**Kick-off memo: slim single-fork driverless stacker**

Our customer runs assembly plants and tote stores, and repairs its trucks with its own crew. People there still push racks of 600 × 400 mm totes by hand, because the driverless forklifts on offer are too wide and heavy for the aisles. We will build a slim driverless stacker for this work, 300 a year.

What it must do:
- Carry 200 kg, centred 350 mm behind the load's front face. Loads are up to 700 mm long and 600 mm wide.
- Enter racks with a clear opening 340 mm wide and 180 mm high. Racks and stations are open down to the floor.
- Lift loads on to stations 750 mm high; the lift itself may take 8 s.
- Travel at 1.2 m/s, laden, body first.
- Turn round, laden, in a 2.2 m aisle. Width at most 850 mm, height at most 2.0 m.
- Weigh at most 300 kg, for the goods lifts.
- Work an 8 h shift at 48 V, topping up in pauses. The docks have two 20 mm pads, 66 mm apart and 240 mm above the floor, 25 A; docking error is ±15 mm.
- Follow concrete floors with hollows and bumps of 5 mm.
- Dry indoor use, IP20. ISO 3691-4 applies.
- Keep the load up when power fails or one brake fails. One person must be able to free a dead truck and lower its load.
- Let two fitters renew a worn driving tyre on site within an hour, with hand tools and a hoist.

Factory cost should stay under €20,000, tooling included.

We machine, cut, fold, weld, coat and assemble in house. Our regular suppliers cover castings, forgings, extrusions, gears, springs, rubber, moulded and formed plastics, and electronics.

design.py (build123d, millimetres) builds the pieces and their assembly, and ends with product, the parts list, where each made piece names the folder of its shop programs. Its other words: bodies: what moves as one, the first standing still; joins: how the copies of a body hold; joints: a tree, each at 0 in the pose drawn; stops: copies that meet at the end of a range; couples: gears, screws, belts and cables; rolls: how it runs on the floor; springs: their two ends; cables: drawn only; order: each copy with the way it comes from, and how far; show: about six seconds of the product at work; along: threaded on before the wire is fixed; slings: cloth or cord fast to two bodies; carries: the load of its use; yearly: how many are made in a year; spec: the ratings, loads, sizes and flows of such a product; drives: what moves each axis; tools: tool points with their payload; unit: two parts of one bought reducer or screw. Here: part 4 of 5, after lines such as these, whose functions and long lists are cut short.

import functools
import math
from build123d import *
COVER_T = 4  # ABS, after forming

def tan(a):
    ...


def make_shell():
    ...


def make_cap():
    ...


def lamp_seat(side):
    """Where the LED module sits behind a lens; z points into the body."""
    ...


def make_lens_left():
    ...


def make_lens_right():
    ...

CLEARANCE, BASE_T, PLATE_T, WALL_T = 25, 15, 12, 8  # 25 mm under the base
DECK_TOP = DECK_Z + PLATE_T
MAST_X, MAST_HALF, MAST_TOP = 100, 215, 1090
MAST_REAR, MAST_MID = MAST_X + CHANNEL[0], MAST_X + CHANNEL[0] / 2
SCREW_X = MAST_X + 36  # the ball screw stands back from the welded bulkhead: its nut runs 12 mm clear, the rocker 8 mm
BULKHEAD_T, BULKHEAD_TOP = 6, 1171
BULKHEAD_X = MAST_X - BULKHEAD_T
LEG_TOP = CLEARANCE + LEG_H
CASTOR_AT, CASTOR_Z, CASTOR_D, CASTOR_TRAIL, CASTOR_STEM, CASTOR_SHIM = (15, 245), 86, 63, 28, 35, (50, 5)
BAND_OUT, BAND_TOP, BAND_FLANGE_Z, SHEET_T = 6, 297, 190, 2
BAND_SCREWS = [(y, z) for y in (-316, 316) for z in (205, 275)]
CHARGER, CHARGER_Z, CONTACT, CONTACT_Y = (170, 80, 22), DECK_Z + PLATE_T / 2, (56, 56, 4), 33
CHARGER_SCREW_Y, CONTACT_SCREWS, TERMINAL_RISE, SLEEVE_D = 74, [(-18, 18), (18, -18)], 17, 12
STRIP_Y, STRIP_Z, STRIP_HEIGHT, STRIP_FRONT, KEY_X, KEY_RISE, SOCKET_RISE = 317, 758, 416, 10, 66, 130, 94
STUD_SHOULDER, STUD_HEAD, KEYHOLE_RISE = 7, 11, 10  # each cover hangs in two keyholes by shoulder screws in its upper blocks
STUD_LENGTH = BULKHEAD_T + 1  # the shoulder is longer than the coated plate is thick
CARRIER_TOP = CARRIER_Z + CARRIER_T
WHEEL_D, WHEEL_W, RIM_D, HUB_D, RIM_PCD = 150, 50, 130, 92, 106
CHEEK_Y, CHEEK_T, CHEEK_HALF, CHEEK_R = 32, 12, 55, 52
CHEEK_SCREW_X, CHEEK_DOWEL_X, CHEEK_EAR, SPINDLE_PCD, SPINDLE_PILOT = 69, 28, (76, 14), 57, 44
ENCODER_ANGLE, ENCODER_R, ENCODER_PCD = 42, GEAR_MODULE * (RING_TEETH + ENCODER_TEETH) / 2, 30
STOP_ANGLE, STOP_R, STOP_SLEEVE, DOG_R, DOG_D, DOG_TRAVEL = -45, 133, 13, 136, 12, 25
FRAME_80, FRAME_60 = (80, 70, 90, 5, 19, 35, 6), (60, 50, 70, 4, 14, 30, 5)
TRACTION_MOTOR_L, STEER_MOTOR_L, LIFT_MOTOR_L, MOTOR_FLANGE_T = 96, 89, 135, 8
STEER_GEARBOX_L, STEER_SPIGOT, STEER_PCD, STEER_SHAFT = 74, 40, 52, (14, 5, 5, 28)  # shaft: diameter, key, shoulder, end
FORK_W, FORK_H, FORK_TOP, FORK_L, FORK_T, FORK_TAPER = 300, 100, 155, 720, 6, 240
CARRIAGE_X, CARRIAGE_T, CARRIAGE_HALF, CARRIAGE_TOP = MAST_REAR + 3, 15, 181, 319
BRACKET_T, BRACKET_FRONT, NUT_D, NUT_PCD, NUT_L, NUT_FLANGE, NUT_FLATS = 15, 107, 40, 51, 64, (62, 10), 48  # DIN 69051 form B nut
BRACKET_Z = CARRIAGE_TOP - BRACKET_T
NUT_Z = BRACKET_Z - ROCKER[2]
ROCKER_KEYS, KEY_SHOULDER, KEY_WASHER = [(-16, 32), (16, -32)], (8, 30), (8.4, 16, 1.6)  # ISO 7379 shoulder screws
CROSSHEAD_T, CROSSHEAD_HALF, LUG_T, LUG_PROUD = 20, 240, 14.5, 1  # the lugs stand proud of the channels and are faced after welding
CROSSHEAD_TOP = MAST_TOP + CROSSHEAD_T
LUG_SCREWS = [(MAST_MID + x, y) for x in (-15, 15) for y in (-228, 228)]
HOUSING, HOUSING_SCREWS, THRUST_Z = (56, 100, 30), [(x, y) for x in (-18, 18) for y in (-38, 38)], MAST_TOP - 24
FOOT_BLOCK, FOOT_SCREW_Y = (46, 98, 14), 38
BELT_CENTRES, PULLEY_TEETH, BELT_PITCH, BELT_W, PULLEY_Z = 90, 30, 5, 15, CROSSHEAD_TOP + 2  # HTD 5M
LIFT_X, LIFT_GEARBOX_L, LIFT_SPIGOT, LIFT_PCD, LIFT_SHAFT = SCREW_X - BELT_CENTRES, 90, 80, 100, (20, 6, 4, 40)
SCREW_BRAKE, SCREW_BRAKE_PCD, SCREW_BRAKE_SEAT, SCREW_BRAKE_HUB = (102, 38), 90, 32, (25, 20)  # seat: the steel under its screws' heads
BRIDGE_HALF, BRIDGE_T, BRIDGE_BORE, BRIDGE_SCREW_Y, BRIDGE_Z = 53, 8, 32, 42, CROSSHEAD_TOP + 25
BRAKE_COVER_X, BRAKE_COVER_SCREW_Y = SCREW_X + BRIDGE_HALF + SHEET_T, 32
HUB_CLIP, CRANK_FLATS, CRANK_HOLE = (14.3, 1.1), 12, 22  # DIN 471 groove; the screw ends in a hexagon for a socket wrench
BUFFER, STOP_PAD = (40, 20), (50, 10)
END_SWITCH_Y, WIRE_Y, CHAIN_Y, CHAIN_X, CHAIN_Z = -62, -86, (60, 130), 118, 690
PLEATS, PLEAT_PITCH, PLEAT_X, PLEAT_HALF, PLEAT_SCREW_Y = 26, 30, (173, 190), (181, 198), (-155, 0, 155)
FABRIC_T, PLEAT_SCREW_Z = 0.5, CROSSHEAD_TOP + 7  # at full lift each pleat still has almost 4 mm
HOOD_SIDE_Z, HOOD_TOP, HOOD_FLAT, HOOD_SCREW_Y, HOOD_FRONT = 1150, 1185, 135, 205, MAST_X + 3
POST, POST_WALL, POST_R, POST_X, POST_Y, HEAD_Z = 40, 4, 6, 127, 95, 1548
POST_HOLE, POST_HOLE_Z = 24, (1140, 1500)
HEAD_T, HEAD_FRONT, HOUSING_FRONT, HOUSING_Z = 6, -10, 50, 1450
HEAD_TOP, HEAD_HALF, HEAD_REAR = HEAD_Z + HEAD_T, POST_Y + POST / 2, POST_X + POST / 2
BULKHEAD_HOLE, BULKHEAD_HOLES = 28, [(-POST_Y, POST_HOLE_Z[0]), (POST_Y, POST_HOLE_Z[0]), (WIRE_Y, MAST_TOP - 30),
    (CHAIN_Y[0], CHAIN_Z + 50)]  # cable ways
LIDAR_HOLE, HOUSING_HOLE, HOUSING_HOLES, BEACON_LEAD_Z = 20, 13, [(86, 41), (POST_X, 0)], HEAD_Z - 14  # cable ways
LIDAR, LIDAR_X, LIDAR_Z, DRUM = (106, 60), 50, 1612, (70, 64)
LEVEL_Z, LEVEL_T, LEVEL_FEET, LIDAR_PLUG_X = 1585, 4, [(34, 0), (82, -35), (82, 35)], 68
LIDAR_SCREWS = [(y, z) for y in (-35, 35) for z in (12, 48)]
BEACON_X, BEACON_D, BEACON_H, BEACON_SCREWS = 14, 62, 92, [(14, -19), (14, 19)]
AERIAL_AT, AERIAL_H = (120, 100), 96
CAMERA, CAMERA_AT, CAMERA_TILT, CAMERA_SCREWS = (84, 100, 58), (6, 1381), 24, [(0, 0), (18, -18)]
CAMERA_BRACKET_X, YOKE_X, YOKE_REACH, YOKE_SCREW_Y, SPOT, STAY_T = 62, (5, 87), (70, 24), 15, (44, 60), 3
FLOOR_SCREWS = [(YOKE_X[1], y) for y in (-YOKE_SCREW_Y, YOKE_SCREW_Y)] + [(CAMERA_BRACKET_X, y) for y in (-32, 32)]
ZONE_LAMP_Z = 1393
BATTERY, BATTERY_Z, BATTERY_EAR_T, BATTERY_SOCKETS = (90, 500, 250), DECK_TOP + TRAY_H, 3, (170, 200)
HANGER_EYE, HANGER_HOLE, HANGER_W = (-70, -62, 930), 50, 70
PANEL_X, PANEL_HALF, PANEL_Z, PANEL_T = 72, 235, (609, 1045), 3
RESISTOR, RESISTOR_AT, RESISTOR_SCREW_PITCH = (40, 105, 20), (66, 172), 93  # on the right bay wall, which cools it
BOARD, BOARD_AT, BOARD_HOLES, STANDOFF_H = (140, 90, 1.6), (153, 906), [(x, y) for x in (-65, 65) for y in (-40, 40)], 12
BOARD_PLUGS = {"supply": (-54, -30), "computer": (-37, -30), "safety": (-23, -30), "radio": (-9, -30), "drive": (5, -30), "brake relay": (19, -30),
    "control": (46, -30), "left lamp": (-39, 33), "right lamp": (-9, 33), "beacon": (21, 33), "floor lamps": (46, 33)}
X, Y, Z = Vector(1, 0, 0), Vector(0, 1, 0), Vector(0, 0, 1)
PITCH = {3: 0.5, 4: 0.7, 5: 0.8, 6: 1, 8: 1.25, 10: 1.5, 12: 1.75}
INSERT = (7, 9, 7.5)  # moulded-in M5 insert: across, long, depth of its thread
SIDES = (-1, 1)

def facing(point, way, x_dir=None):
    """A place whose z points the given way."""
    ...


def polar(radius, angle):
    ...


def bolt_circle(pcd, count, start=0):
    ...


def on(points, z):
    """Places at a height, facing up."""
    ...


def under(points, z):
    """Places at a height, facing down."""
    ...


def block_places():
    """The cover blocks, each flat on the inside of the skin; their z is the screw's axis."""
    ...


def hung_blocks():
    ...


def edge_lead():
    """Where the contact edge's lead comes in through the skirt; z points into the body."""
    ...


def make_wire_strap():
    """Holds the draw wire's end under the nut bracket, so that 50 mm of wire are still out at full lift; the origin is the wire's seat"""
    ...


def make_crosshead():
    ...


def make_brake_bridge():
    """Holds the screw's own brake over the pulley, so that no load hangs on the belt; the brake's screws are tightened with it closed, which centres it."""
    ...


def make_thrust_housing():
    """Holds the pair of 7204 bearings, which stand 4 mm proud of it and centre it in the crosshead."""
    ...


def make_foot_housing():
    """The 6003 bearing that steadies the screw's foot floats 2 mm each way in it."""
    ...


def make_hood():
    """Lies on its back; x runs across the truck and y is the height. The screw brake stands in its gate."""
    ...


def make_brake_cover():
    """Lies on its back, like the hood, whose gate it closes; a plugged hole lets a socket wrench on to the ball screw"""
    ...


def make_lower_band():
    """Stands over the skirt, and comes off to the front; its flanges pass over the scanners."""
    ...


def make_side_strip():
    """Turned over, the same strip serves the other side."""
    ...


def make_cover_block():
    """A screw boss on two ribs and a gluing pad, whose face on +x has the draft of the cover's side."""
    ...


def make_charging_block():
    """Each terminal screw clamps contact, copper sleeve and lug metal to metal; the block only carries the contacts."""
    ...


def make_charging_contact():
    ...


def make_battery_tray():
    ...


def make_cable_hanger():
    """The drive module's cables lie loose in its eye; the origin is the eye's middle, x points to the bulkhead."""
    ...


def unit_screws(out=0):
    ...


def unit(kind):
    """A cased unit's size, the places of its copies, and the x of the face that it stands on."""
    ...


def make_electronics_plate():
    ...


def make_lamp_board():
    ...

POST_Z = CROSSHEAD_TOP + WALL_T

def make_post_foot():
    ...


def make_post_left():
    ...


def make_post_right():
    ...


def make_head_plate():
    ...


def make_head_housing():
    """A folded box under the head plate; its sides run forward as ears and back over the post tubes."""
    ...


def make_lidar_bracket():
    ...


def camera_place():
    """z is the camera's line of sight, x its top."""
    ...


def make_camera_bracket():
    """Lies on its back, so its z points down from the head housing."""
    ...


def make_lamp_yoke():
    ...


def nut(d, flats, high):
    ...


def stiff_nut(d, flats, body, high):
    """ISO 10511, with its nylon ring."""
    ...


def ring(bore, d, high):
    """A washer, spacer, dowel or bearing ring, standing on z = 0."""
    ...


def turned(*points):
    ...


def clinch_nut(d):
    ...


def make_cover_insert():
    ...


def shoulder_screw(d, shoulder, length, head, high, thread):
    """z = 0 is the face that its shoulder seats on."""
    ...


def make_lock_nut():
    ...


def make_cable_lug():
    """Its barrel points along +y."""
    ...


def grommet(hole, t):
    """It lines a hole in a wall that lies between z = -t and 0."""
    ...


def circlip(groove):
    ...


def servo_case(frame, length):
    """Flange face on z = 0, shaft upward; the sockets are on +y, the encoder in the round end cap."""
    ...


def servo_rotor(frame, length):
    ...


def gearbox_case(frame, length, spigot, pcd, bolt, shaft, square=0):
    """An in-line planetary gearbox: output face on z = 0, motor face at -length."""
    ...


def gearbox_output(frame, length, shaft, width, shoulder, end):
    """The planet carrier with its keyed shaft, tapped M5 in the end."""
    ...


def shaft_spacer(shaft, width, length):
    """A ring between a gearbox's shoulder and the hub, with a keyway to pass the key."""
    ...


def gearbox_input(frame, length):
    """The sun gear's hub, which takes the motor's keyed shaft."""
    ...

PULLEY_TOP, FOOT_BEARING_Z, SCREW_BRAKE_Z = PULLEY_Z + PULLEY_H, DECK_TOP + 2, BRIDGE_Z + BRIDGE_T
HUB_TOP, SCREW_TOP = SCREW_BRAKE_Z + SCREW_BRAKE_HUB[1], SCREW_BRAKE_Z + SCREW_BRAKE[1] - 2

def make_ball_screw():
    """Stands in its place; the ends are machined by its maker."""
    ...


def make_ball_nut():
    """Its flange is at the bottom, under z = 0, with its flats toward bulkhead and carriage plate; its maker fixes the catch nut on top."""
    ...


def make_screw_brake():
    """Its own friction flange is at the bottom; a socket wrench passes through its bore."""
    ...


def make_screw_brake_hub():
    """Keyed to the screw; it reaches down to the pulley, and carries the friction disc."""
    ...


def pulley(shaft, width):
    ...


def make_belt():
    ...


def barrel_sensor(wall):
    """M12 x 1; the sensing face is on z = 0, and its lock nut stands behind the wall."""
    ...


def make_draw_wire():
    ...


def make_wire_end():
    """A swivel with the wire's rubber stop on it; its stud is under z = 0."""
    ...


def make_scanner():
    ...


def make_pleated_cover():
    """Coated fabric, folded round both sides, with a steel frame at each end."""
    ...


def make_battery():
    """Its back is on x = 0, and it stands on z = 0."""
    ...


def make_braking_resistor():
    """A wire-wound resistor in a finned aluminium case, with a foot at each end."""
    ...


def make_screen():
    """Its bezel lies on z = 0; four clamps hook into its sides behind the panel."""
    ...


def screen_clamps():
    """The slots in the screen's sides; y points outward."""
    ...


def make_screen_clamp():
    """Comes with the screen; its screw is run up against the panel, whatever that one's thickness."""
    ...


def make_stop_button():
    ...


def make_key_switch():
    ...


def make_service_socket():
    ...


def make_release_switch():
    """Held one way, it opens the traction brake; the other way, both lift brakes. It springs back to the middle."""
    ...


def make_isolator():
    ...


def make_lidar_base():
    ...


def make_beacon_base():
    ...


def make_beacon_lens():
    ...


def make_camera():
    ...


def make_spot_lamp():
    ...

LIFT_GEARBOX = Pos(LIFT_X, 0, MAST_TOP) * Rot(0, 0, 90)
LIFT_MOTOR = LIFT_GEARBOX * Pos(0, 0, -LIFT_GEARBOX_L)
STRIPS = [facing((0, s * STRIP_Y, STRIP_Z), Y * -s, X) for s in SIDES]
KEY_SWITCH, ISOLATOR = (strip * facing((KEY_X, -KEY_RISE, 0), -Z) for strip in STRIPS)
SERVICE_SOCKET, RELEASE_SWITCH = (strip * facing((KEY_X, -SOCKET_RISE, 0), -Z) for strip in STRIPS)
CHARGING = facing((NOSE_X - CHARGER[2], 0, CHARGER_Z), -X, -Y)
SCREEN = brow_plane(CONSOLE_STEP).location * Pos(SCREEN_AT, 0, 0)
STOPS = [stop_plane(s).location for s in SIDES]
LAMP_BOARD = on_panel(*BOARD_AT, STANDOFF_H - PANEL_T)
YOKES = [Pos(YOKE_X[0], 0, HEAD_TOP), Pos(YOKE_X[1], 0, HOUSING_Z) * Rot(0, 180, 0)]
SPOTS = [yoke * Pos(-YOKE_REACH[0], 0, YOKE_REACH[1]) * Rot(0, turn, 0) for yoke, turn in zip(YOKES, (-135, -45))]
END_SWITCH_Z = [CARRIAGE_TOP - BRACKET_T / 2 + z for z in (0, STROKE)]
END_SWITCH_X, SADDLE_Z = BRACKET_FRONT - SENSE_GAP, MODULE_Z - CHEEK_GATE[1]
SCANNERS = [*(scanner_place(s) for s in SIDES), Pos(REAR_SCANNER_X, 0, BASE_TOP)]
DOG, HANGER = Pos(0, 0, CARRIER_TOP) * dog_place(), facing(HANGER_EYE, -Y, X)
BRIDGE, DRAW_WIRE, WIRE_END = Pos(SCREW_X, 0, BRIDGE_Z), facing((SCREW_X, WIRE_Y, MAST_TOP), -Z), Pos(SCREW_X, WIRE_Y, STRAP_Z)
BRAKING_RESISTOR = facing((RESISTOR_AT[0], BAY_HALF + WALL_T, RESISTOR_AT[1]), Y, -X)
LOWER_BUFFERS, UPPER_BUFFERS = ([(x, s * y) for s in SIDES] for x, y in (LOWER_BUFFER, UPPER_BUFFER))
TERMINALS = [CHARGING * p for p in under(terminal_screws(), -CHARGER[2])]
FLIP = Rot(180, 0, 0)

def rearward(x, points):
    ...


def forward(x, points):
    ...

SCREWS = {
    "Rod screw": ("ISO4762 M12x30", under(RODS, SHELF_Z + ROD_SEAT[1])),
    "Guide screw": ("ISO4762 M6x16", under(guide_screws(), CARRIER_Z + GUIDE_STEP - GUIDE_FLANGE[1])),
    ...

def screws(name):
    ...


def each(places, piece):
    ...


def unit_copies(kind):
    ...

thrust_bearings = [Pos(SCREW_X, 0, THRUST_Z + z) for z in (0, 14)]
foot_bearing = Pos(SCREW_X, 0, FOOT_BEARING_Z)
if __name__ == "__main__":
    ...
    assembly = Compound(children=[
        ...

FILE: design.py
        *each([Pos(SCREW_X, 0) * p for p in on(ROCKER_KEYS, CARRIAGE_TOP)], ring(*KEY_WASHER)),  # Key washer
        Pos(SCREW_X, 0, NUT_Z) * make_ball_nut(),  # Ball nut-1
        Pos(SCREW_X, 0, 0) * make_ball_screw(),  # Ball screw-1
        Pos(SCREW_X, 0, DECK_TOP + FOOT_BLOCK[2]) * make_foot_housing(),  # Foot housing-1
        foot_bearing * turned((17, 0), (22.8, 0), (22.8, 3), (26, 5), (22.8, 7), (22.8, 10), (17, 10)),  # Foot bearing inner-1
        foot_bearing * turned((22.9, 0), (35, 0), (35, 10), (22.9, 10), (22.9, 7), (26.1, 5), (22.9, 3)),  # Foot bearing outer-1
        Pos(SCREW_X, 0, MAST_TOP) * make_thrust_housing(),  # Thrust housing-1
        *each(thrust_bearings, turned((20, 0), (30, 0), (30, 4), (34, 7), (30, 10), (30, 14), (20, 14))),  # Thrust bearing inner
        *each(thrust_bearings, turned((30.06, 0), (46.99, 0), (46.99, 14), (30.06, 14), (30.06, 10.03), (34.12, 7), (30.06, 3.97))),  # Thrust bearing outer
        Pos(SCREW_X, 0, THRUST_Z + 28) * make_lock_nut(),  # Lock nut-1
        make_crosshead(),  # Crosshead-1
        LIFT_GEARBOX * gearbox_case(FRAME_80, LIFT_GEARBOX_L, LIFT_SPIGOT, LIFT_PCD, 6, 20, 90),  # Lift gearbox-1
        LIFT_GEARBOX * gearbox_output(FRAME_80, LIFT_GEARBOX_L, *LIFT_SHAFT),  # Lift gearbox output-1
        LIFT_MOTOR * gearbox_input(FRAME_80, LIFT_GEARBOX_L),  # Lift gearbox input-1
        LIFT_MOTOR * servo_case(FRAME_80, LIFT_MOTOR_L),  # Lift motor-1
        LIFT_MOTOR * servo_rotor(FRAME_80, LIFT_MOTOR_L),  # Lift rotor-1
        *each([LIFT_GEARBOX * p for p in on(bolt_circle(LIFT_PCD, 4, 45), CROSSHEAD_T)], ring(6.4, 17, 3)),  # Lift gearbox washer
        *each(on([(SCREW_X, s * FOOT_SCREW_Y) for s in SIDES], DECK_TOP + FOOT_BLOCK[2]), ring(6.4, 17, 3)),  # Foot housing washer
        *each(on(LUG_SCREWS, CROSSHEAD_TOP), ring(8.4, 21, 4)),  # Crosshead washer
        LIFT_GEARBOX * Pos(0, 0, LIFT_SHAFT[2]) * shaft_spacer(*LIFT_SHAFT[:2], PULLEY_Z - MAST_TOP - LIFT_SHAFT[2]),  # Pulley spacer-1
        LIFT_GEARBOX * Pos(0, 0, PULLEY_Z - MAST_TOP) * pulley(20, 6),  # Motor pulley-1
        Pos(SCREW_X, 0, PULLEY_Z) * pulley(15, 5),  # Screw pulley-1
        Pos(SCREW_X - BELT_CENTRES / 2, 0, PULLEY_Z + 3) * make_belt(),  # Belt-1
        *each([Pos(SCREW_X, s * BRIDGE_SCREW_Y, CROSSHEAD_TOP) for s in SIDES], ring(6.4, 15, BRIDGE_Z - CROSSHEAD_TOP)),  # Bridge spacer
        BRIDGE * make_brake_bridge(),  # Brake bridge-1
        Pos(SCREW_X, 0, SCREW_BRAKE_Z) * make_screw_brake(),  # Screw brake-1
        Pos(SCREW_X, 0, SCREW_BRAKE_Z) * make_screw_brake_hub(),  # Screw brake hub-1

        Pos(SCREW_X, 0, HUB_TOP + 0.05) * circlip(HUB_CLIP[0]),  # Hub circlip-1
        *each(on(LOWER_BUFFERS, LEG_TOP) + under(UPPER_BUFFERS, MAST_TOP), turned((0, -12), (8, -12), (8, 0), (BUFFER[0], 0), BUFFER, (0, BUFFER[1]))),  # Buffer
        *each(rearward(END_SWITCH_X, [(END_SWITCH_Y, z) for z in END_SWITCH_Z]), barrel_sensor(END_SWITCH_X - BULKHEAD_X)),  # Lift end switch
        DRAW_WIRE * make_draw_wire(),  # Draw-wire encoder-1
        WIRE_END * make_wire_strap(),  # Wire strap-1
        WIRE_END * make_wire_end(),  # Wire end-1
        WIRE_END * FLIP * Pos(0, 0, SHEET_T) * stiff_nut(4, 7, 3.2, 5),  # Wire end nut-1
        facing((MAST_REAR + SHEET_T, 0, 0), -X, -Y) * make_hood(),  # Hood-1
        *each(forward(MAST_REAR, [(y, PLEAT_SCREW_Z) for y in PLEAT_SCREW_Y[::2]]), clinch_nut(5)),  # Hood nut
        facing((BRAKE_COVER_X, 0, 0), -X, -Y) * make_brake_cover(),  # Brake cover-1
        Pos(SCREW_X, 0, HOOD_TOP) * turned((0, -3.5), (CRANK_HOLE + 1, -3.5), (CRANK_HOLE + 3, -SHEET_T), (CRANK_HOLE, -SHEET_T), (CRANK_HOLE, 0), (CRANK_HOLE + 4, 0), (CRANK_HOLE + 3, 1.5), (0, 1.5)),  # Crank plug-1
        make_pleated_cover(),  # Pleated cover-1

        *each(forward(BULKHEAD_X, BULKHEAD_HOLES), grommet(BULKHEAD_HOLE, BULKHEAD_T)),  # Bulkhead grommet
        make_battery_tray(),  # Battery tray-1
        HANGER * make_cable_hanger(),  # Cable hanger-1
        HANGER * Pos(0, 0, STAY_T) * grommet(HANGER_HOLE, STAY_T),  # Hanger grommet-1
        Pos(BULKHEAD_X, 0, BATTERY_Z) * make_battery(),  # Battery-1
        make_electronics_plate(),  # Electronics plate-1
        *unit_copies("drive"),  # Servo drive
        *unit_copies("converter"),  # Converter
        *unit_copies("contactor"),  # Contactor
        *unit_copies("fuse"),  # Main fuse
        *unit_copies("computer"),  # Computer
        *unit_copies("safety"),  # Safety controller
        *unit_copies("radio"),  # Network switch
        *unit_copies("speaker"),  # Speaker
        *unit_copies("minus"),  # Minus block
        *unit_copies("branch fuse"),  # Converter fuse
        *unit_copies("precharge"),  # Precharge relay
        *unit_copies("brake relay"),  # Brake relay
        *unit_copies("chopper"),  # Braking chopper
        BRAKING_RESISTOR * make_braking_resistor(),  # Braking resistor-1
        *each([p * FLIP for p in unit_screws(-PANEL_T)], clinch_nut(4)),  # Unit nut
        *each([LAMP_BOARD * p for p in on(BOARD_HOLES, -STANDOFF_H)], ring(3, 4.2, STANDOFF_H)),  # Standoff
        LAMP_BOARD * make_lamp_board(),  # Lamp board-1
        *each(SCANNERS, make_scanner()),  # Safety scanner
        CHARGING * make_charging_block(),  # Charging block-1
        *each([CHARGING * Pos(s * CONTACT_Y, 0, 1 - CONTACT[2]) for s in SIDES], make_charging_contact()),  # Charging contact
        *each([p * FLIP for p in TERMINALS], ring(5.3, SLEEVE_D, CHARGER[2] + 1 - CONTACT[2])),  # Terminal sleeve
        *each([p * Pos(0, 0, 1) for p in TERMINALS], ring(5.3, 11, 1.2)),  # Terminal washer
        *each([p * Pos(0, 0, 2.2) for p in TERMINALS], nut(5, 8, 4.7)),  # Terminal nut
        *each([p * Rot(0, 0, 180) for p in TERMINALS], make_cable_lug()),  # Cable lug

        make_lower_band(),  # Lower band-1
        *each(forward(BULKHEAD_X - SHEET_T, BAND_SCREWS), clinch_nut(5)),  # Band nut
        *each(STRIPS, make_side_strip()),  # Side strip
        KEY_SWITCH * make_key_switch(),  # Key switch-1
        ISOLATOR * make_isolator(),  # Isolator-1
        SERVICE_SOCKET * make_service_socket(),  # Service socket-1
        RELEASE_SWITCH * make_release_switch(),  # Release switch-1
        make_shell(),  # Shell-1
        make_cap(),  # Cap-1
        make_lens_left(),  # Lens left-1
        make_lens_right(),  # Lens right-1
        *each([lamp_seat(s).location for s in SIDES], ring(0, 20, 12)),  # Corner lamp
        *each(block_places(), make_cover_block()),  # Cover block
        *each(block_places(), make_cover_insert()),  # Cover insert
        *each(hung_blocks(), shoulder_screw(5, STUD_SHOULDER, STUD_LENGTH, STUD_HEAD, 2.7, 7)),  # Cover stud
        SCREEN * make_screen(),  # Touch screen-1
        *each([SCREEN * p for p in screen_clamps()], make_screen_clamp()),  # Screen clamp
        *each(STOPS, make_stop_button()),  # Stop button
        *each([p * Pos(0, 0, -COVER_T - 5) * Rot(0, 0, 30) for p in STOPS] + [p * Pos(0, 0, -SHEET_T - 5) for p in (KEY_SWITCH, ISOLATOR, SERVICE_SOCKET, RELEASE_SWITCH)], nut(22, 26, 5)),  # Panel nut

        *each([Pos(POST_X, -POST_Y, POST_Z - WALL_T / 2) * FLIP, Pos(POST_X, POST_Y, POST_Z - WALL_T / 2)], make_post_foot()),  # Post foot
        Pos(POST_X, -POST_Y, 0) * make_post_left(),  # Post left-1
        Pos(POST_X, POST_Y, 0) * make_post_right(),  # Post right-1
        make_head_plate(),  # Head plate-1
        Pos(0, 0, HOUSING_Z) * make_head_housing(),  # Head housing-1
        Pos(LIDAR_PLUG_X, 0, HEAD_TOP) * grommet(LIDAR_HOLE, HEAD_T),  # Head grommet-1
        *each(under(HOUSING_HOLES, HOUSING_Z) + forward(HOUSING_FRONT, [(0, BEACON_LEAD_Z)]), grommet(HOUSING_HOLE, SHEET_T)),  # Housing grommet
        *each(forward(POST_X - POST / 2, [(s * POST_Y, z) for s in SIDES for z in POST_HOLE_Z]), grommet(POST_HOLE, POST_WALL)),  # Post grommet
        *each(on(FLOOR_SCREWS, HOUSING_Z + SHEET_T), clinch_nut(4)),  # Housing nut
        *each(on(LEVEL_FEET[:1], HEAD_TOP), ring(5.3, 12, LEVEL_Z - HEAD_TOP)),  # Levelling spacer
        *each(under(LEVEL_FEET[1:], LEVEL_Z) + on(LEVEL_FEET[1:], HEAD_TOP), nut(5, 8, 4.7)),  # Levelling nut
        Pos(0, 0, LEVEL_Z) * make_lidar_bracket(),  # Lidar bracket-1
        Pos(LIDAR_X, 0, LIDAR_Z) * make_lidar_base(),  # Lidar base-1
        Pos(LIDAR_X, 0, LIDAR_Z + LIDAR[1]) * turned((0, 0), (DRUM[0], 0), (DRUM[0], DRUM[1] - 14), (0, DRUM[1] - 14)),  # Lidar window-1
        Pos(LIDAR_X, 0, LIDAR_Z + LIDAR[1] + DRUM[1]) * turned((0, -14), (DRUM[0], -14), (DRUM[0], -3), (DRUM[0] - 6, 0), (0, 0)),  # Lidar lid-1
        Pos(BEACON_X, 0, HEAD_Z) * make_beacon_base(),  # Beacon base-1
        Pos(BEACON_X, 0, HEAD_Z) * make_beacon_lens(),  # Beacon lens-1
        *each(on([(AERIAL_AT[0], s * AERIAL_AT[1]) for s in SIDES], HEAD_TOP), turned((0, -10), (8, -10), (8, 0), (16, 0), (16, 14), (12, 18), (10, AERIAL_H - 2), (7, AERIAL_H), (0, AERIAL_H))),  # Aerial
        Pos(0, 0, HOUSING_Z) * FLIP * make_camera_bracket(),  # Camera bracket-1
        camera_place() * make_camera(),  # Depth camera-1
        *each(YOKES, make_lamp_yoke()),  # Lamp yoke
        *each(SPOTS, make_spot_lamp()),  # Spot lamp
        *each([facing((POST_X, s * HEAD_HALF, ZONE_LAMP_Z), Y * s) for s in SIDES], turned((0, -6), (12, -6), (12, 0), (30, 0), (30, 12), (24, 20), (12, 24), (0, 25))),  # Zone lamp

        *screws("Rod screw"),  # Rod screw
        *screws("Guide screw"),  # Guide screw
        *screws("Spring cap screw"),  # Spring cap screw
        *screws("Rim screw"),  # Rim screw
        *screws("Spindle screw"),  # Spindle screw
        *screws("Flange screw"),  # Flange screw
        *screws("Cheek screw"),  # Cheek screw
        *screws("Saddle screw"),  # Saddle screw
        *screws("Stop pin"),  # Stop pin
        *screws("Steering gearbox screw"),  # Steering gearbox screw
        *screws("Steering motor screw"),  # Steering motor screw
        *screws("Encoder screw"),  # Encoder screw
        *screws("Encoder set screw"),  # Encoder set screw
        *screws("Shaft end screw"),  # Shaft end screw
        *screws("Inner ring screw"),  # Inner ring screw
        *screws("Outer ring screw"),  # Outer ring screw
        *screws("Carrier screw"),  # Carrier screw
        *screws("Guard screw"),  # Guard screw
        *screws("Chain anchor screw"),  # Chain anchor screw
        *screws("Chain end screw"),  # Chain end screw
        *screws("Foot housing screw"),  # Foot housing screw
        *screws("Draw-wire screw"),  # Draw-wire screw
        *screws("Strap screw"),  # Strap screw
        *screws("Screw brake screw"),  # Screw brake screw
        *screws("Brake cover screw"),  # Brake cover screw
        *screws("Bridge screw"),  # Bridge screw
        *screws("Crosshead screw"),  # Crosshead screw
        *screws("Lift gearbox screw"),  # Lift gearbox screw
        *screws("Lift motor screw"),  # Lift motor screw
        *screws("Tray screw"),  # Tray screw
        *screws("Battery screw"),  # Battery screw
        *screws("Hanger screw"),  # Hanger screw
        *screws("Panel screw"),  # Panel screw
        *screws("Unit screw"),  # Unit screw
        *screws("Wall unit screw"),  # Wall unit screw
        *screws("Resistor screw"),  # Resistor screw
        *screws("Board screw"),  # Board screw
        *screws("Scanner screw"),  # Scanner screw
        *screws("Band screw"),  # Band screw
        *screws("Contact screw"),  # Contact screw
        *screws("Terminal screw"),  # Terminal screw
        *screws("Charging block screw"),  # Charging block screw
        *screws("Strip screw"),  # Strip screw
        *screws("Cover screw"),  # Cover screw
        *screws("Post screw"),  # Post screw
        *screws("Hood screw"),  # Hood screw
        *screws("Pleat screw"),  # Pleat screw
        *screws("Head screw"),  # Head screw
        *screws("Pivot screw"),  # Pivot screw
        *screws("Levelling screw"),  # Levelling screw
        *screws("Lidar screw"),  # Lidar screw
        *screws("Beacon screw"),  # Beacon screw
        *screws("Bracket screw"),  # Bracket screw
        *screws("Camera screw"),  # Camera screw
        *screws("Spot lamp screw"),  # Spot lamp screw
    ])


# ---------------------------------------------------------------- product
BLACK, ZINC, DARK = "black paint", "zinc steel", "#25272b plastic"
S235, S355, SHEET, ALU, ALU_SHEET = "mild steel S235", "structural steel S355", "steel DC01", "aluminium 6061-T6", "aluminium 5052-H32"
MADE = {
    **dict.fromkeys(["Base plate", "Bay wall", "Leg tie", "Deck", "Front tie", "Bulkhead", "Mast lug", "Castor shelf", "Skirt", "Post foot", "Post left",
        "Post right", "Head plate", "Camera bracket", "Lamp yoke"], (S235, BLACK)),
    **dict.fromkeys(["Mast channel", "Leg", "Crosshead", "Carriage plate", "Roller plate", "Nut bracket", "Fork", "Fork nose", "Leg gusset",
        "Heel bar", "Stop pad"], (S355, BLACK)),
    **dict.fromkeys(["Spring cap", "Brake bridge"], (S235, ZINC)),
    **dict.fromkeys(["Lower band", "Side strip", "Hood", "Brake cover", "Head housing", "Bay guard"], (SHEET, BLACK)),
    **dict.fromkeys(["Cable guide", "Battery tray", "Cable saddle", "Cable hanger", "Wire strap"], (SHEET, ZINC)),
    **dict.fromkeys(["Load hub", "Wheel rim"], (S235, "blackened steel")),
    **dict.fromkeys(["Load axle", "Axle spacer", "Stop dog"], ("steel C45", ZINC)),
    **dict.fromkeys(["Load tyre", "Drive tyre"], ("TPU", "#d9731a plastic")),
    **dict.fromkeys(["Wheel cheek", "Module plate"], (ALU, "black anodised aluminium")),
    **dict.fromkeys(["Thrust housing", "Foot housing"], (ALU, "aluminium")),
    **dict.fromkeys(["Lens left", "Lens right"], ("PC", "#b9eeee plastic")),
    "Ring gear": ("alloy steel 42CrMo4", "blackened steel"),
    "Steering pinion": ("alloy steel 42CrMo4", "steel"),
    "Nut rocker": ("alloy steel 42CrMo4", "blackened steel"),
    "Drive carrier": (S355, ZINC),
    "Guide rod": ("hardened shaft steel", "steel"),
    "Drive spring": ("spring steel", "blackened steel"),
    "Encoder pinion": (ALU, "aluminium"),
    "Electronics plate": (ALU_SHEET, "aluminium"),
    "Lidar bracket": (ALU_SHEET, BLACK),
    "Lamp board": ("FR4", "green plastic"),
    "Charging block": ("PA6", "#2f9e5a plastic"),
    "Charging contact": ("copper", "nickel"),
    "Shell": ("ABS", "#eef1f4 plastic"),
    "Cap": ("ABS", "#1c1d21 plastic"),
    "Cover block": ("ABS", "#eef1f4 plastic"),
}


def bought(name, finish, grams, material="steel", threads=(), **more):
    return {"bought": name, "finish": finish, "material": material, "grams": grams, **({"threads": list(threads)} if threads else {}), **more}


def tapped(places, d, depth, pitch=None, male=False):
    return [{"male": male, "d": d, "pitch": pitch or PITCH[d], "from": p.position, "to": (p * Pos(0, 0, -depth)).position} for p in places]


def gearbox_threads(frame, length, pcd, bolt):
    return tapped(on(bolt_circle(pcd, 4, 45), 0), bolt, 14) + tapped(under(bolt_circle(frame[2], 4, 45), -length), frame[3], 14)


HUB = "planetary wheel-hub reducer 16:1, 60 N m, with wheel bearings and lip seals"
TRACTION_SERVO = "servo motor 48 V 750 W, 2.39 N m, 3000 rpm, with safety encoder"
STEER_SERVO = "servo motor 48 V 400 W, 1.27 N m, 3000 rpm, with encoder"
LIFT_SERVO = "servo motor 48 V 750 W, 2.39 N m, 3000 rpm, with encoder and 24 V holding brake"
STEER_PLANETARY, LIFT_PLANETARY = "planetary gearbox 60 mm 35:1, 40 N m", "planetary gearbox 90 mm 5:1, 60 N m"
SPRING_BRAKE, SLEWING = "spring-applied brake 24 V 12 W, 2.5 N m", "sealed crossed-roller bearing RU124G, 80 x 165 x 22"
ABSOLUTE, BALL_SCREW = "multi-turn absolute encoder 38 mm, CANopen Safety, 24 V", "ball screw 25 x 10 with flanged nut, catch nut and wipers"
COMBINED, CASTOR = "combined mast roller bearing 52.5 mm, weld-in stud, adjustable side roller", "swivel castor 63 mm, polyurethane, M12 stem, 150 kg"
ANGULAR, LIDAR_UNIT, BEACON = "angular-contact ball bearing 7204, sealed", "navigation lidar 360 degrees, 24 V 10 W", "three-colour signal beacon 24 V 3 W"
CHAIN_END, SCREW_SPRING_BRAKE = "end bracket for an energy chain 10 mm, with strain relief", "spring-applied brake 24 V 25 W, 8 N m, 102 mm, bore 15 with keyway"
BOUGHT = {
    **{name: {"bought": standard} for name, (standard, _) in SCREWS.items()},
    "Contact edge": bought("safety contact edge 56 x 24, two channels, self-adhesive", "black rubber", 1100, "rubber EPDM"),
    "Load bearing inner": {"bought": "BEARING 6203"},
    "Load bearing outer": {"bought": "BEARING 6203"},
    "Foot bearing inner": {"bought": "BEARING 6003"},
    "Foot bearing outer": {"bought": "BEARING 6003"},
    "Circlip": bought("circlip DIN 471 17 x 1", "blackened steel", 1, "spring steel", flexible=True),
    "Hub circlip": bought("circlip DIN 471 15 x 1", "blackened steel", 1, "spring steel", flexible=True),
    "Castor stem": bought(CASTOR, ZINC, 245, threads=tapped([Pos(0, 0, CASTOR_STEM)], 12, CASTOR_STEM, male=True)),
    "Castor fork": bought(CASTOR, ZINC, 420),
    "Castor wheel": bought(CASTOR, "#d9731a plastic", 220, "TPU"),
    "Castor shim": bought("laminated shim 13 x 50 x 5, peels in layers of 0.1", "steel", 72),
    "Castor washer": {"bought": "ISO7089 M12"},
    "Castor nut": {"bought": "ISO7040 M12"},
    "Carrier guide": bought("plain linear bearing 30 x 45 x 123 with round flange and two polymer liners", "aluminium", 340, "aluminium"),
    **dict.fromkeys(["Terminal nut", "Levelling nut"], {"bought": "ISO4032 M5"}),
    **dict.fromkeys(["Unit nut", "Housing nut"], {"bought": "CLINCH M4"}),
    **dict.fromkeys(["Band nut", "Hood nut"], {"bought": "CLINCH M5"}),
    "Terminal sleeve": bought("copper spacer 12 x 5.3 x 19", "copper", 15, "copper"),
    "Terminal washer": bought("conical spring washer DIN 6796 5.3 x 11 x 1.2", "blackened steel", 1, "spring steel"),
    "Cable lug": bought("crimp ring lug 6 mm2 for M5", "steel", 3, "copper"),
    "Standoff": {"bought": f"STANDOFF M3x{STANDOFF_H}"},
    "Cover insert": bought("knurled blind insert DIN 16903 M5, for moulding in", "brass", 2, "brass", tapped([Pos()], 5, INSERT[2])),
    "Cover stud": bought(f"low-head shoulder screw {STUD_SHOULDER} x {STUD_LENGTH}, M5", ZINC, 5, threads=tapped([Pos()], 5, 7, male=True)),
    "Ball nut screw": bought("shoulder screw ISO 7379 6 x 12, M5", "blackened steel", 7, threads=tapped([Pos()], 5, 9.5, male=True)),
    "Rocker key": bought("shoulder screw ISO 7379 8 x 30, M6", "blackened steel", 19, threads=tapped([Pos()], 6, 11, male=True)),
    "Key washer": {"bought": "ISO7089 M8"},
    "Cheek dowel": bought("dowel pin ISO 8734 5 m6 x 20", "steel", 3),
    "Hub reducer spindle": bought(HUB, "steel", 600, threads=tapped(on(bolt_circle(SPINDLE_PCD, 6), CHEEK_Y), 5, 14)),
    "Hub reducer output": bought(HUB, "blackened steel", 1600, threads=tapped(on(bolt_circle(RIM_PCD, 6), -WHEEL_W / 2), 5, 6)),
    "Hub reducer sun": bought(HUB, "steel", 350),
    "Traction motor": bought(TRACTION_SERVO, DARK, 1700, "aluminium"),
    "Traction rotor": bought(TRACTION_SERVO, "steel", 600),
    "Brake": bought(SPRING_BRAKE, "aluminium", 1000, "aluminium"),
    "Brake disc": bought(SPRING_BRAKE, "steel", 120),
    "Slewing ring inner": bought(SLEWING, "steel", 950),
    "Slewing ring outer": bought(SLEWING, "steel", 1650),
    "Steering gearbox": bought(STEER_PLANETARY, "aluminium", 800, threads=gearbox_threads(FRAME_60, STEER_GEARBOX_L, STEER_PCD, 5)),
    "Steering gearbox output": bought(STEER_PLANETARY, "steel", 250, threads=tapped([Pos(0, 0, STEER_SHAFT[3])], 5, 16)),
    "Steering gearbox input": bought(STEER_PLANETARY, "steel", 100),
    "Steering motor": bought(STEER_SERVO, DARK, 900, "aluminium"),
    "Steering rotor": bought(STEER_SERVO, "steel", 300),
    "Steering encoder": bought(ABSOLUTE, "aluminium", 120, "aluminium", tapped(on(bolt_circle(ENCODER_PCD, 3), 0), 3, 6)),
    "Steering encoder shaft": bought(ABSOLUTE, "steel", 20),
    "Stop sleeve": bought(f"spacer 16 x 10.5 x {STOP_SLEEVE}", ZINC, 12),
    "Grommet": bought("cable grommet 60 / 50", "black rubber", 12, "rubber EPDM"),
    "Bulkhead grommet": bought("cable grommet 28 / 24", "black rubber", 3, "rubber EPDM"),
    "Post grommet": bought("cable grommet 24 / 20", "black rubber", 2, "rubber EPDM"),
    "Hanger grommet": bought("cable grommet 50 / 46", "black rubber", 6, "rubber EPDM"),
    "Skirt bush": bought("press-in cable bush 10 / 6", "black rubber", 1, "rubber EPDM"),
    "Head grommet": bought("cable grommet 20 / 16", "black rubber", 2, "rubber EPDM"),
    "Housing grommet": bought("cable grommet 13 / 9", "black rubber", 1, "rubber EPDM"),
    "Shaft end washer": bought("shaft end washer 5.3 x 25 x 2", ZINC, 7),
    **dict.fromkeys(["Lift gearbox washer", "Foot housing washer"], bought("washer DIN 7349 6.4 x 17 x 3", ZINC, 5)),
    "Crosshead washer": bought("washer DIN 7349 8.4 x 21 x 4", ZINC, 9),
    "Pinion spacer": bought("keyed shaft spacer 14 x 22 x 4", "blackened steel", 7),
    "Pulley spacer": bought("keyed shaft spacer 20 x 28 x 18", "blackened steel", 40),
    "Bridge spacer": bought("spacer 15 x 6.4 x 25", ZINC, 28),
    "Roller stud": bought(COMBINED, "steel", 220),
    "Roller": bought(COMBINED, "steel", 200),
    "Tip sensor": bought("photoelectric sensor M12 x 1, 24 V, 300 mm", "chrome", 25, "brass", tapped([Pos()], 12, FORK_T, 1, male=True)),
    "Load sensor": bought("photoelectric sensor M12 x 1, 24 V, 50 mm", "chrome", 25, "brass", tapped([Pos()], 12, CARRIAGE_T - 1, 1, male=True)),
    "Slack switch": bought("inductive proximity switch M8 x 1, 24 V, senses 2.5 mm, short", "chrome", 12, "brass", tapped([Pos()], 8, BRACKET_T, 1, male=True)),
    "Lift end switch": bought("inductive proximity switch M12 x 1, 24 V, senses 4 mm, short", "chrome", 25, "brass",
        tapped([Pos()], 12, END_SWITCH_X - BULKHEAD_X, 1, male=True)),
    "Chain anchor": bought(f"fixed {CHAIN_END}", DARK, 14, "PA6"),
    "Chain end": bought(f"moving {CHAIN_END}", DARK, 8, "PA6"),
    "Ball nut": bought(BALL_SCREW, "steel", 720),
    "Ball screw": bought(BALL_SCREW, "steel", 3200, threads=tapped([Pos(0, 0, PULLEY_Z)], 20, PULLEY_Z - THRUST_Z - 26, 1, male=True)),
    "Thrust bearing inner": bought(ANGULAR, "steel", 40),
    "Thrust bearing outer": bought(ANGULAR, "steel", 70),
    "Lock nut": bought("self-locking slotted nut GUK M20 x 1", ZINC, 26, threads=tapped([Pos(0, 0, 9.6)], 20, 9.6, 1)),
    "Lift gearbox": bought(LIFT_PLANETARY, "aluminium", 1700, threads=gearbox_threads(FRAME_80, LIFT_GEARBOX_L, LIFT_PCD, 6)),
    "Lift gearbox output": bought(LIFT_PLANETARY, "steel", 600, threads=tapped([Pos(0, 0, LIFT_SHAFT[3])], 5, 16)),
    "Lift gearbox input": bought(LIFT_PLANETARY, "steel", 200),
    "Lift motor": bought(LIFT_SERVO, DARK, 2400, "aluminium"),
    "Lift rotor": bought(LIFT_SERVO, "steel", 800),
    "Motor pulley": bought("timing pulley HTD 5M, 30 teeth, bore 20 with keyway", "aluminium", 80, "aluminium"),
    "Screw pulley": bought("timing pulley HTD 5M, 30 teeth, bore 15 with keyway", "aluminium", 85, "aluminium"),
    "Belt": bought("timing belt HTD 330-5M-15", "black rubber", 20, "rubber CR"),
    "Screw brake": bought(SCREW_SPRING_BRAKE, DARK, 1500),
    "Screw brake hub": bought(SCREW_SPRING_BRAKE, "steel", 170),
    "Buffer": bought("rubber buffer 40 x 20, 70 Shore A, with M8 stud", "black rubber", 50, "rubber NR", tapped([Pos()], 8, 12, male=True)),
    "Draw-wire encoder": bought("draw-wire encoder 1 m, CANopen Safety, 24 V", DARK, 250, "aluminium"),
    "Wire end": bought("draw-wire end fitting: swivel with M4 stud and rubber stop", "steel", 7, threads=tapped([Pos()], 4, 9, male=True)),
    "Wire end nut": {"bought": "ISO10511 M4"},
    "Crank plug": bought("blanking plug 22", "black rubber", 3, "rubber EPDM"),
    "Pleated cover": bought("pleated bellows cover of coated fabric with steel end frames, 396 x 780", "#17181b plastic", 700, "fabric"),
    "Battery": bought("lithium battery pack 48 V 35 Ah with management board, protection and thermistors", "#3b4a63 paint", 17000),
    "Servo drive": bought("servo drive 48 V 20 A (60 A peak), CANopen, safe stop and safe torque off, dynamic brake, 24 V 4 W logic", "aluminium", 520, "aluminium"),
    "Converter": bought("DC-DC converter 48 V to 24 V 240 W", "aluminium", 750, "aluminium"),
    "Contactor": bought("DC contactor 48 V 100 A with mirror contact, 24 V 2 W coil", DARK, 420, "PBT-GF30"),
    "Precharge relay": bought("precharge relay 48 V with resistor 22 ohm 25 W, 24 V 1 W coil", DARK, 110, "PBT-GF30"),
    "Brake relay": bought("safety relay 24 V 2 W, two channels, one output of 3 A", "yellow plastic", 110, "PC"),
    "Braking chopper": bought("braking chopper 48 V 30 A, switches at 57 V, with fault contact", "aluminium", 180, "aluminium"),
    "Braking resistor": bought("braking resistor 2.2 ohm 60 W, 3 kJ in 5 s, with thermal switch", "aluminium", 170, "aluminium"),
    "Main fuse": bought("fuse 80 V 50 A in its holder", DARK, 120, "PBT-GF30"),
    "Converter fuse": bought("fuse 80 V 10 A in its holder", DARK, 45, "PBT-GF30"),
    "Minus block": bought("covered distribution block 125 A, one pole", DARK, 70, "PA6"),
    "Computer": bought("fanless navigation computer 24 V 25 W", DARK, 1100, "aluminium"),
    "Safety controller": bought("safety controller 24 V 6 W with speed and position monitor", "yellow plastic", 420, "PC"),
    "Network switch": bought("Ethernet switch with Wi-Fi radio 24 V 6 W", "#4a6fa5 paint", 330, "aluminium"),
    "Speaker": bought("voice speaker 24 V 5 W", DARK, 110, "ABS"),
    "Safety scanner": bought("safety laser scanner 275 degrees, 24 V 4 W", DARK, 670, "aluminium"),
    "Key switch": bought("key switch 22 mm, 24 V", "chrome", 60, "zinc", tapped([Pos()], 22, 16, 1, male=True)),
    "Service socket": bought("capped service socket 22 mm, for a pendant and a 24 V rescue supply", "chrome", 40, "zinc", tapped([Pos()], 22, 16, 1, male=True)),
    "Release switch": bought("selector switch 22 mm, three positions, spring return, six make contacts, 24 V 3 A", DARK, 55, "PA6", tapped([Pos()], 22, 16, 1, male=True)),
    "Isolator": bought("battery isolator switch 22 mm, 48 V 100 A", "red plastic", 90, "PA6", tapped([Pos()], 22, 16, 1, male=True)),
    "Stop button": bought("emergency stop button 40 mm, two break contacts, 24 V", "#d81e2c plastic", 55, "PA6", tapped([Pos()], 22, 16, 1, male=True)),
    "Panel nut": bought("panel nut M22 x 1", DARK, 3, "PA6", tapped([Pos(0, 0, 5)], 22, 5, 1)),
    "Corner lamp": bought("RGB LED module 24 V 2 W", "white plastic", 8, "PC"),
    "Touch screen": bought("touch screen 7 inch, 24 V 6 W", "#b4b9c2 plastic", 600, "PC"),
    "Screen clamp": bought("hook-in panel clamp with M4 screw, for panels of 1 to 6 mm", ZINC, 9),
    "Levelling spacer": bought("spacer 12 x 5.3 x 31", "aluminium", 8, "aluminium"),
    "Lidar base": bought(LIDAR_UNIT, "#1f5f5c paint", 600, "aluminium", tapped(rearward(LIDAR[0] / 2, LIDAR_SCREWS), 5, 10)),
    "Lidar window": bought(LIDAR_UNIT, "#b3122a plastic", 150, "acrylic"),
    "Lidar lid": bought(LIDAR_UNIT, "#3a1a20 plastic", 50, "ABS"),
    "Beacon base": bought(BEACON, DARK, 70, "PC", tapped(on(BEACON_SCREWS, 0), 4, 12)),
    "Beacon lens": bought(BEACON, "#35e09a plastic", 60, "PC"),
    "Aerial": bought("Wi-Fi aerial with M8 stud", DARK, 25, "ABS", tapped([Pos()], 8, 10, male=True)),
    "Depth camera": bought("depth camera 80 x 60 degrees, 24 V 8 W", DARK, 650, "aluminium",
        tapped([facing((x, s * CAMERA[1] / 2, z), Y * s) for x, z in CAMERA_SCREWS for s in SIDES], 5, 10)),
    "Spot lamp": bought("blue LED warning spot 24 V 6 W", DARK, 200, "aluminium", tapped([facing((0, s * SPOT[1] / 2, 0), Y * s) for s in SIDES], 5, 10)),
    "Zone lamp": bought("blue LED line lamp 24 V 3 W with M12 x 1 stud", "#2436e0 plastic", 45, "PC", tapped([Pos()], 12, 6, 1, male=True)),
}


def copies(name, *numbers):
    """Copies by their numbers; without numbers, all of that screw, or the only one."""
    return [f"{name}-{k}" for k in numbers or range(1, 1 + (len(SCREWS[name][1]) if name in SCREWS else 1))]


def all_of(*names):
    return [copy for name in names for copy in copies(name)]


def pair(name):
    return copies(name, 1, 2)


def four(name):
    return copies(name, 1, 2, 3, 4)


def shaft_end(k):
    return [f"Shaft end washer-{k}", f"Shaft end screw-{k}"]


def put(what, way=None, travel=40, **more):
    return {"put": [what] if isinstance(what, str) else what, **({"from": way, "travel": travel} if way else {}), **more}


def group(name, steps, way, travel):
    return [{"group": name, "steps": steps}, put("@" + name, way, travel)]


def hung(name, steps):
    """A cover comes from the front, and drops into its keyholes."""
    return [{"group": name, "steps": steps}, put("@" + name, path=[Z * KEYHOLE_RISE, X * -280])]


def driven_in(name, *numbers):
    """Steps that drive screws in along their axes."""
    standard, places = SCREWS[name]
    ways = {}
    for k in numbers or range(1, len(places) + 1):
        ways.setdefault(tuple(round(c, 4) for c in Plane(places[k - 1]).z_dir), []).append(f"{name}-{k}")
    return [put(names, way, int(standard.split("x")[1]) + 3) for way, names in ways.items()]


def hinge(name, on_body, at, axis, **more):
    return {"name": name, "type": "hinge", "on": on_body, "moves": name, "at": at, "axis": axis, **more}


def slide(name, on_body, at, axis, ends, **more):
    return {**hinge(name, on_body, at, axis, range=ends, **more), "type": "slide"}


def joined(how, first, *others):
    return [[first, other, how] for other in others]


def cable(d, *points, finish="black rubber"):
    """A cable through corners (x, y, z) or (x, y, z, body), bent at 3.3 diameters."""
    spots, bodies = [Vector(*p[:3]) for p in points], [(*p, "frame")[3] for p in points]
    ways = [(b - a).normalized() for a, b in zip(spots, spots[1:])]
    through = [[bodies[0], spots[0], ways[0]]]
    for body, spot, come, go in zip(bodies[1:], spots[1:], ways, ways[1:]):
        back = 3.3 * d * tan(come.get_angle(go) / 2)
        through += [[body, spot - come * back, come], [body, spot + go * back, go]] if back > 0.3 else [[body, spot, go]]
    return {"d": d, "finish": finish, "through": [*through, [bodies[-1], spots[-1], ways[-1]]]}


def socket(kind, along=0, copy=0):
    """A socket on a unit's face."""
    (_, high, deep), places, x = unit(kind)
    return x - deep, places[copy][0] + along, places[copy][1] - high / 2 + 12


def inlet(kind, along, copy=0):
    """A socket on a unit's underside."""
    (_, high, _), places, x = unit(kind)
    return x - 15, places[copy][0] + along, places[copy][1] - high / 2 - 6


def header(name):
    """A plug on the lamp board."""
    return tuple((LAMP_BOARD * Pos(*BOARD_PLUGS[name], BOARD[2])).position)


def plugged(end, x):
    """The last two points of a cable that comes to a socket from the plane at x."""
    return (x, *end[1:]), end


def patch(d, start, end, x, *by, **more):
    """From socket to socket in the plane at x, by way of corners (y, z)."""
    return cable(d, start, (x, *start[1:]), *((x, *p) for p in by), *plugged(end, x), **more)


def from_module(d, lane, end, *points, **more):
    """A torsion-rated cable, tied to the saddle. It hangs free up the steering axis and down again from the hanger's eye:
    1.1 m, which 180 degrees of steering twist by 165 degrees a metre."""
    (x, y), (eye_x, eye_y, eye_z) = lane, HANGER_EYE
    front, back, top = eye_x + x, 2 * eye_y - y, eye_z + y
    last = plugged(end, front) if end[2] < 720 else [(front / 3, end[1], 720), (front / 3, end[1], 778), (end[0], end[1], 778), end]
    return cable(d, *((*p, "steering") for p in (*points, (x, y, points[-1][2]))), (x, y, CARRIER_TOP + 20, "suspension"), (front, y, 480), (front, y, top),
        (front, back, top), (front, back, 720), *last, **more)


def from_below(d, end, *points):
    """Over the battery, and up the left side of the electronics plate to a unit's underside."""
    x, y, _ = points[-1]
    over = [(x, y, BATTERY_TOP + 14), (x, -262, BATTERY_TOP + 14)] if y > -200 else []
    return cable(d, *points, *over, (x, -262, 778), (end[0], end[1], 778), end, **SIGNAL)


def from_strip(device, rise, x):
    """The first points of a lead from a device in a side strip, forward to the plane at x."""
    _, y, z = (device * Pos(0, 0, -46)).position
    inside = math.copysign(PANEL_HALF + 12, y)
    return (KEY_X, y, z + rise), (KEY_X, inside, z + rise), (x, inside, z + rise)


def from_battery(side, along, rise, x):
    """The first points of a lead from one of the battery's sockets, forward to the plane at x."""
    y, z = side * BATTERY_SOCKETS[0] + along, BATTERY_Z + BATTERY_SOCKETS[1] + rise
    return (BULKHEAD_X - BATTERY[0] - 14, y, z), (x, y, z)


def on_carriage(d, along, *points):
    """A sensor's lead to the energy chain's moving end."""
    y = CHAIN_Y[1] + along
    return cable(d, *((*p, "carriage") for p in (*points, (points[-1][0], y, LEAD_Z), (CHAIN_X + 9, y, LEAD_Z))), **SIGNAL)


def from_head(d, side, lane, end, *points):
    """Down a post tube and out through the bulkhead."""
    x, y = POST_X + lane[0], side * POST_Y + lane[1]
    z = POST_HOLE_Z[0] - lane[0] / 2
    return cable(d, *dict.fromkeys([*points, (x, y, points[-1][2])]), (x, y, z), (40, y, z), (40, y, 1090), (-20, y, 1060), *plugged(end, -20))


def in_head(side, lane, z=POST_HOLE_Z[1]):
    return 72, side * POST_Y + lane, z


POWER, SIGNAL = dict(finish="#d9641a plastic"), dict(finish="#7d8288 plastic")
BATTERY_TOP, CHAIN_FOOT, LEAD_Z, EDGE_LEAD = BATTERY_Z + BATTERY[2], DECK_TOP + 13, BRACKET_Z - 5, edge_lead()

# Rails
#   48 V, 50 A: battery > main fuse > isolator > contactor 1 > contactor 2 (10 mm2) > three servo drives (6 mm2) > minus block > battery;
#     the precharge relay bridges contactor 2 through 22 ohm for 0.5 s before that closes
#   48 V, 26 A in pulses: the drives' side of contactor 2 > braking chopper > braking resistor > minus block. Over 57 V it burns up to 1.5 kW, so
#     a laden stop (1.1 kW, 0.5 kJ) or a full descent (1.6 kJ) needs neither the contactors nor room in the battery
#   48 V, 10 A: contactor 1's inlet > converter fuse > converter > minus block; the frame carries no current
#   48 V, 25 A: charging contacts > the battery's fused charging socket, which is dead until the charger answers
#   24 V, 10 A: converter > lamp board, whose every outlet has a plug-in fuse (3 A; brakes 4 A; control plug 0.5 A); each outlet's cable has both poles
#     computer with screen and speaker 1.5 A;  safety controller with scanners, encoders, sensors and coils 1.4 A
#     network switch with lidar and camera 1.0 A;  the drives' logic 0.6 A;  three brake relays with their brakes 2.3 A;  lamps 1.6 A
# Consumers
#   traction motor and its encoder: drive 1;  steering motor and its encoder: drive 2;  lift motor and its encoder: drive 3
#   traction brake: brake relay 1;  lift motor's brake: brake relay 2;  screw brake: brake relay 3;  CAN joins computer, drives and battery
#   lidar, depth camera and aerials: network switch;  screen, speaker and service socket: computer;  all lamps: lamp board
# Stop circuit, on two channels and without the computer
#   into the safety controller: stop buttons, contact edge, three scanners, key switch, end, slack and fork switches, the contactors' mirror contacts,
#     the chopper's fault contact with the resistor's thermal switch, and the safety encoders of traction, steering and lift height, by which it
#     switches the scanners' fields
#   out of it: safe stop and safe torque off to each drive, the coils of both contactors and of the precharge relay, and each brake relay by itself
#   both lift brakes stay closed unless the lift moves, and the traction brake unless the truck moves; each lift brake is tested alone once a shift
#   a stop: the drives ramp down at 1.7 m/s2; at standstill, or at once if the encoders show no ramp, the controller takes the torque off and
#     opens the brake relays, and the brakes close by their springs (category 1). Stop buttons and contact edge also drop both contactors, 1.2 s later
#   it allows 0.3 m/s fork first or with the fork over 150 mm up, 1 m/s2 in a bend, and 182 degrees of steering; it stops the lift if fork and motor disagree,
#     or if the nut runs slack. The lift's drive refuses a load that takes over 3000 N at steady speed, and pulls downward with 300 N at most
#   the front scanners also look back through the bulkhead, along both flanks of the fork; the truck reverses, turns or lowers its fork only while
#     those two fields are free. The rear scanner looks out over the legs: straight ahead under the lowered fork, and to both sides once it is 50 mm up
#   a dead truck: 24 V on the service socket reaches the brakes through the release switch, behind their relays. Held one way, it frees the wheel;
#     the other way, the lift, which sinks at 25 mm/s at most on its drive's dynamic brake, or is wound up or down by the hexagon on the ball screw.
#     With no supply at all, 30 N m on that hexagon slip both lift brakes, which still hold the load when the wrench is let go
CABLES = [
    cable(7, *from_battery(1, 12, 6, -60), *plugged(socket("fuse", -5), -60), **POWER),
    cable(7, *from_battery(1, -12, 6, -52), *plugged(socket("minus", 14), -52)),
    *[patch(6, socket("minus", -15 + 7 * k), socket("drive", 32, k), -20 - 8 * k) for k in range(3)],
    patch(4, socket("minus", 6), socket("converter", 4), 0),
    cable(7, *from_strip(ISOLATOR, 5, -4), *plugged(socket("fuse", 6), -4), **POWER),
    cable(7, *from_strip(ISOLATOR, -5, -14), *plugged(socket("contactor", 16), -14), **POWER),
    patch(7, socket("contactor", -16), socket("contactor", 16, 1), -24, **POWER),
    *[patch(6, socket("contactor", -16 + 6 * k, 1), socket("drive", 24, k), -14 - 8 * k, **POWER) for k in range(3)],
    patch(4, socket("contactor", -8), socket("precharge", 10), -8, **POWER),
    patch(4, socket("precharge", -10), socket("contactor", 9, 1), -34, **POWER),
    patch(4, socket("contactor", 9), socket("branch fuse", 7), -14, **POWER),
    patch(4, socket("branch fuse", -7), socket("converter", 20), 6, **POWER),
    patch(5, socket("contactor", -4, 1), socket("chopper", 20), -40, (280, 610), **POWER),
    patch(5, socket("minus", -8), socket("chopper", 12), -48, (272, 610)),
    cable(6, inlet("chopper", -15), (*inlet("chopper", -15)[:2], 188), *(tuple((BRAKING_RESISTOR * Pos(0, 16, RESISTOR[2] + z)).position) for z in (35, 0)), **POWER),
    *[cable(6, *from_battery(-1, along, 0, -60), (-128, lug.Y, 350), (lug.X, lug.Y, 300), tuple(lug), **POWER)
      for along, lug in zip((10, -10), ((p * Pos(0, -19, 3)).position for p in TERMINALS))],

    patch(5, socket("converter", -20), header("supply"), -4, **POWER),
    patch(4, header("computer"), socket("computer", 38), -16, (-90, 876)),
    *[patch(4, header(kind), socket(kind, along, copy), x) for kind, along, copy, x in (("safety", 48, 0, -21), ("radio", 38, 0, -26), ("drive", 5, 2, -31),
        ("brake relay", 8, 2, -16))],
    *[patch(3, socket("brake relay", 4, k + 1), socket("brake relay", 8, k), -10) for k in range(2)],
    patch(5, header("control"), socket("computer", 24), -34, (-90, 876), **SIGNAL),
    patch(5, socket("computer", 10), socket("radio", 24), -40, (-100, 983), **SIGNAL),
    patch(4, socket("computer", -4), socket("speaker", -18), -44, (-278, 880), **SIGNAL),
    patch(4, socket("computer", -18), socket("safety", -30), -14, **SIGNAL),
    patch(4, socket("computer", -32), socket("drive", -24), -20, **SIGNAL),
    *[patch(4, socket("drive", 0, k), socket("drive", -24, k + 1), 18, **SIGNAL) for k in range(2)],
    cable(4, *from_battery(1, 0, -10, -30), *plugged(socket("drive", 0, 2), -30), **SIGNAL),
    cable(5, tuple((SCREEN * Pos(-30, -70, -28)).position), tuple((SCREEN * Pos(-30, -70, -60)).position), *plugged(socket("computer", -46), -24), **SIGNAL),
    cable(4, *from_strip(SERVICE_SOCKET, 4, -10), *plugged(socket("computer", -56), -10), **SIGNAL),
    *[cable(5, tuple(lamp_seat(s).offset(12).origin), tuple(lamp_seat(s).offset(50).origin), *by, *plugged(header(lamp), -56 - 3 * s))
      for s, lamp, by in ((-1, "left lamp", [(-53, HANGER_EYE[1], 990)]), (1, "right lamp", []))],

    # the stop circuit
    *[cable(4, tuple((p * Pos(0, 0, -46)).position), tuple((p * Pos(0, 0, -80)).position), (-50, -240, 1040),
        *plugged(socket("safety", -48 + 6 * k), -50), **SIGNAL) for k, p in enumerate(STOPS)],
    cable(4, *from_strip(KEY_SWITCH, 0, -16), *plugged(socket("safety", -36), -16), **SIGNAL),
    *[patch(5, socket("safety", 6 + 6 * k), socket("drive", -32, k), -26, **SIGNAL) for k in range(3)],
    *[patch(4, socket("safety", 24 + 6 * k), socket("contactor", 2, k), -44, **SIGNAL) for k in range(2)],
    patch(3, socket("safety", 36), socket("precharge"), -38, **SIGNAL),
    *[patch(3, socket("safety", 39 + 3 * k), socket("brake relay", -8, k), -14 - 4 * k, **SIGNAL) for k in range(3)],
    patch(3, socket("safety", 0), socket("chopper", 4), -54, (-100, 610), (264, 610), **SIGNAL),
    cable(4, *from_strip(SERVICE_SOCKET, -4, -48), *reversed(from_strip(RELEASE_SWITCH, 4, -48))),
    *[cable(3, *from_strip(RELEASE_SWITCH, -3.5 * k, -36 - 4 * k), *plugged(socket("brake relay", 0, k), -36 - 4 * k)) for k in range(3)],
    cable(4, (LIFT_X - 52, -13, 896), (-26, -13, 896), *plugged(socket("brake relay", -4, 1), -26)),
    cable(4, *(tuple(BRIDGE.position + Vector(*polar(SCREW_BRAKE[0] / 2 + out, 205), 28)) for out in (0, 16)), (72, -74, 1130), (60, -74, 1070), (-30, -74, 1050),
        *plugged(socket("brake relay", -4, 2), -30)),

    from_module(8, (-8, -12), socket("drive", 12), (-8, -109, 127), (-8, -109, 165), **POWER),
    from_module(5, (4, -14), socket("drive", -12), (4, -109, 127), (4, -109, 163), **SIGNAL),
    from_module(4, (12, -6), inlet("safety", 16), (12, -109, 127), (12, -109, 163), **SIGNAL),
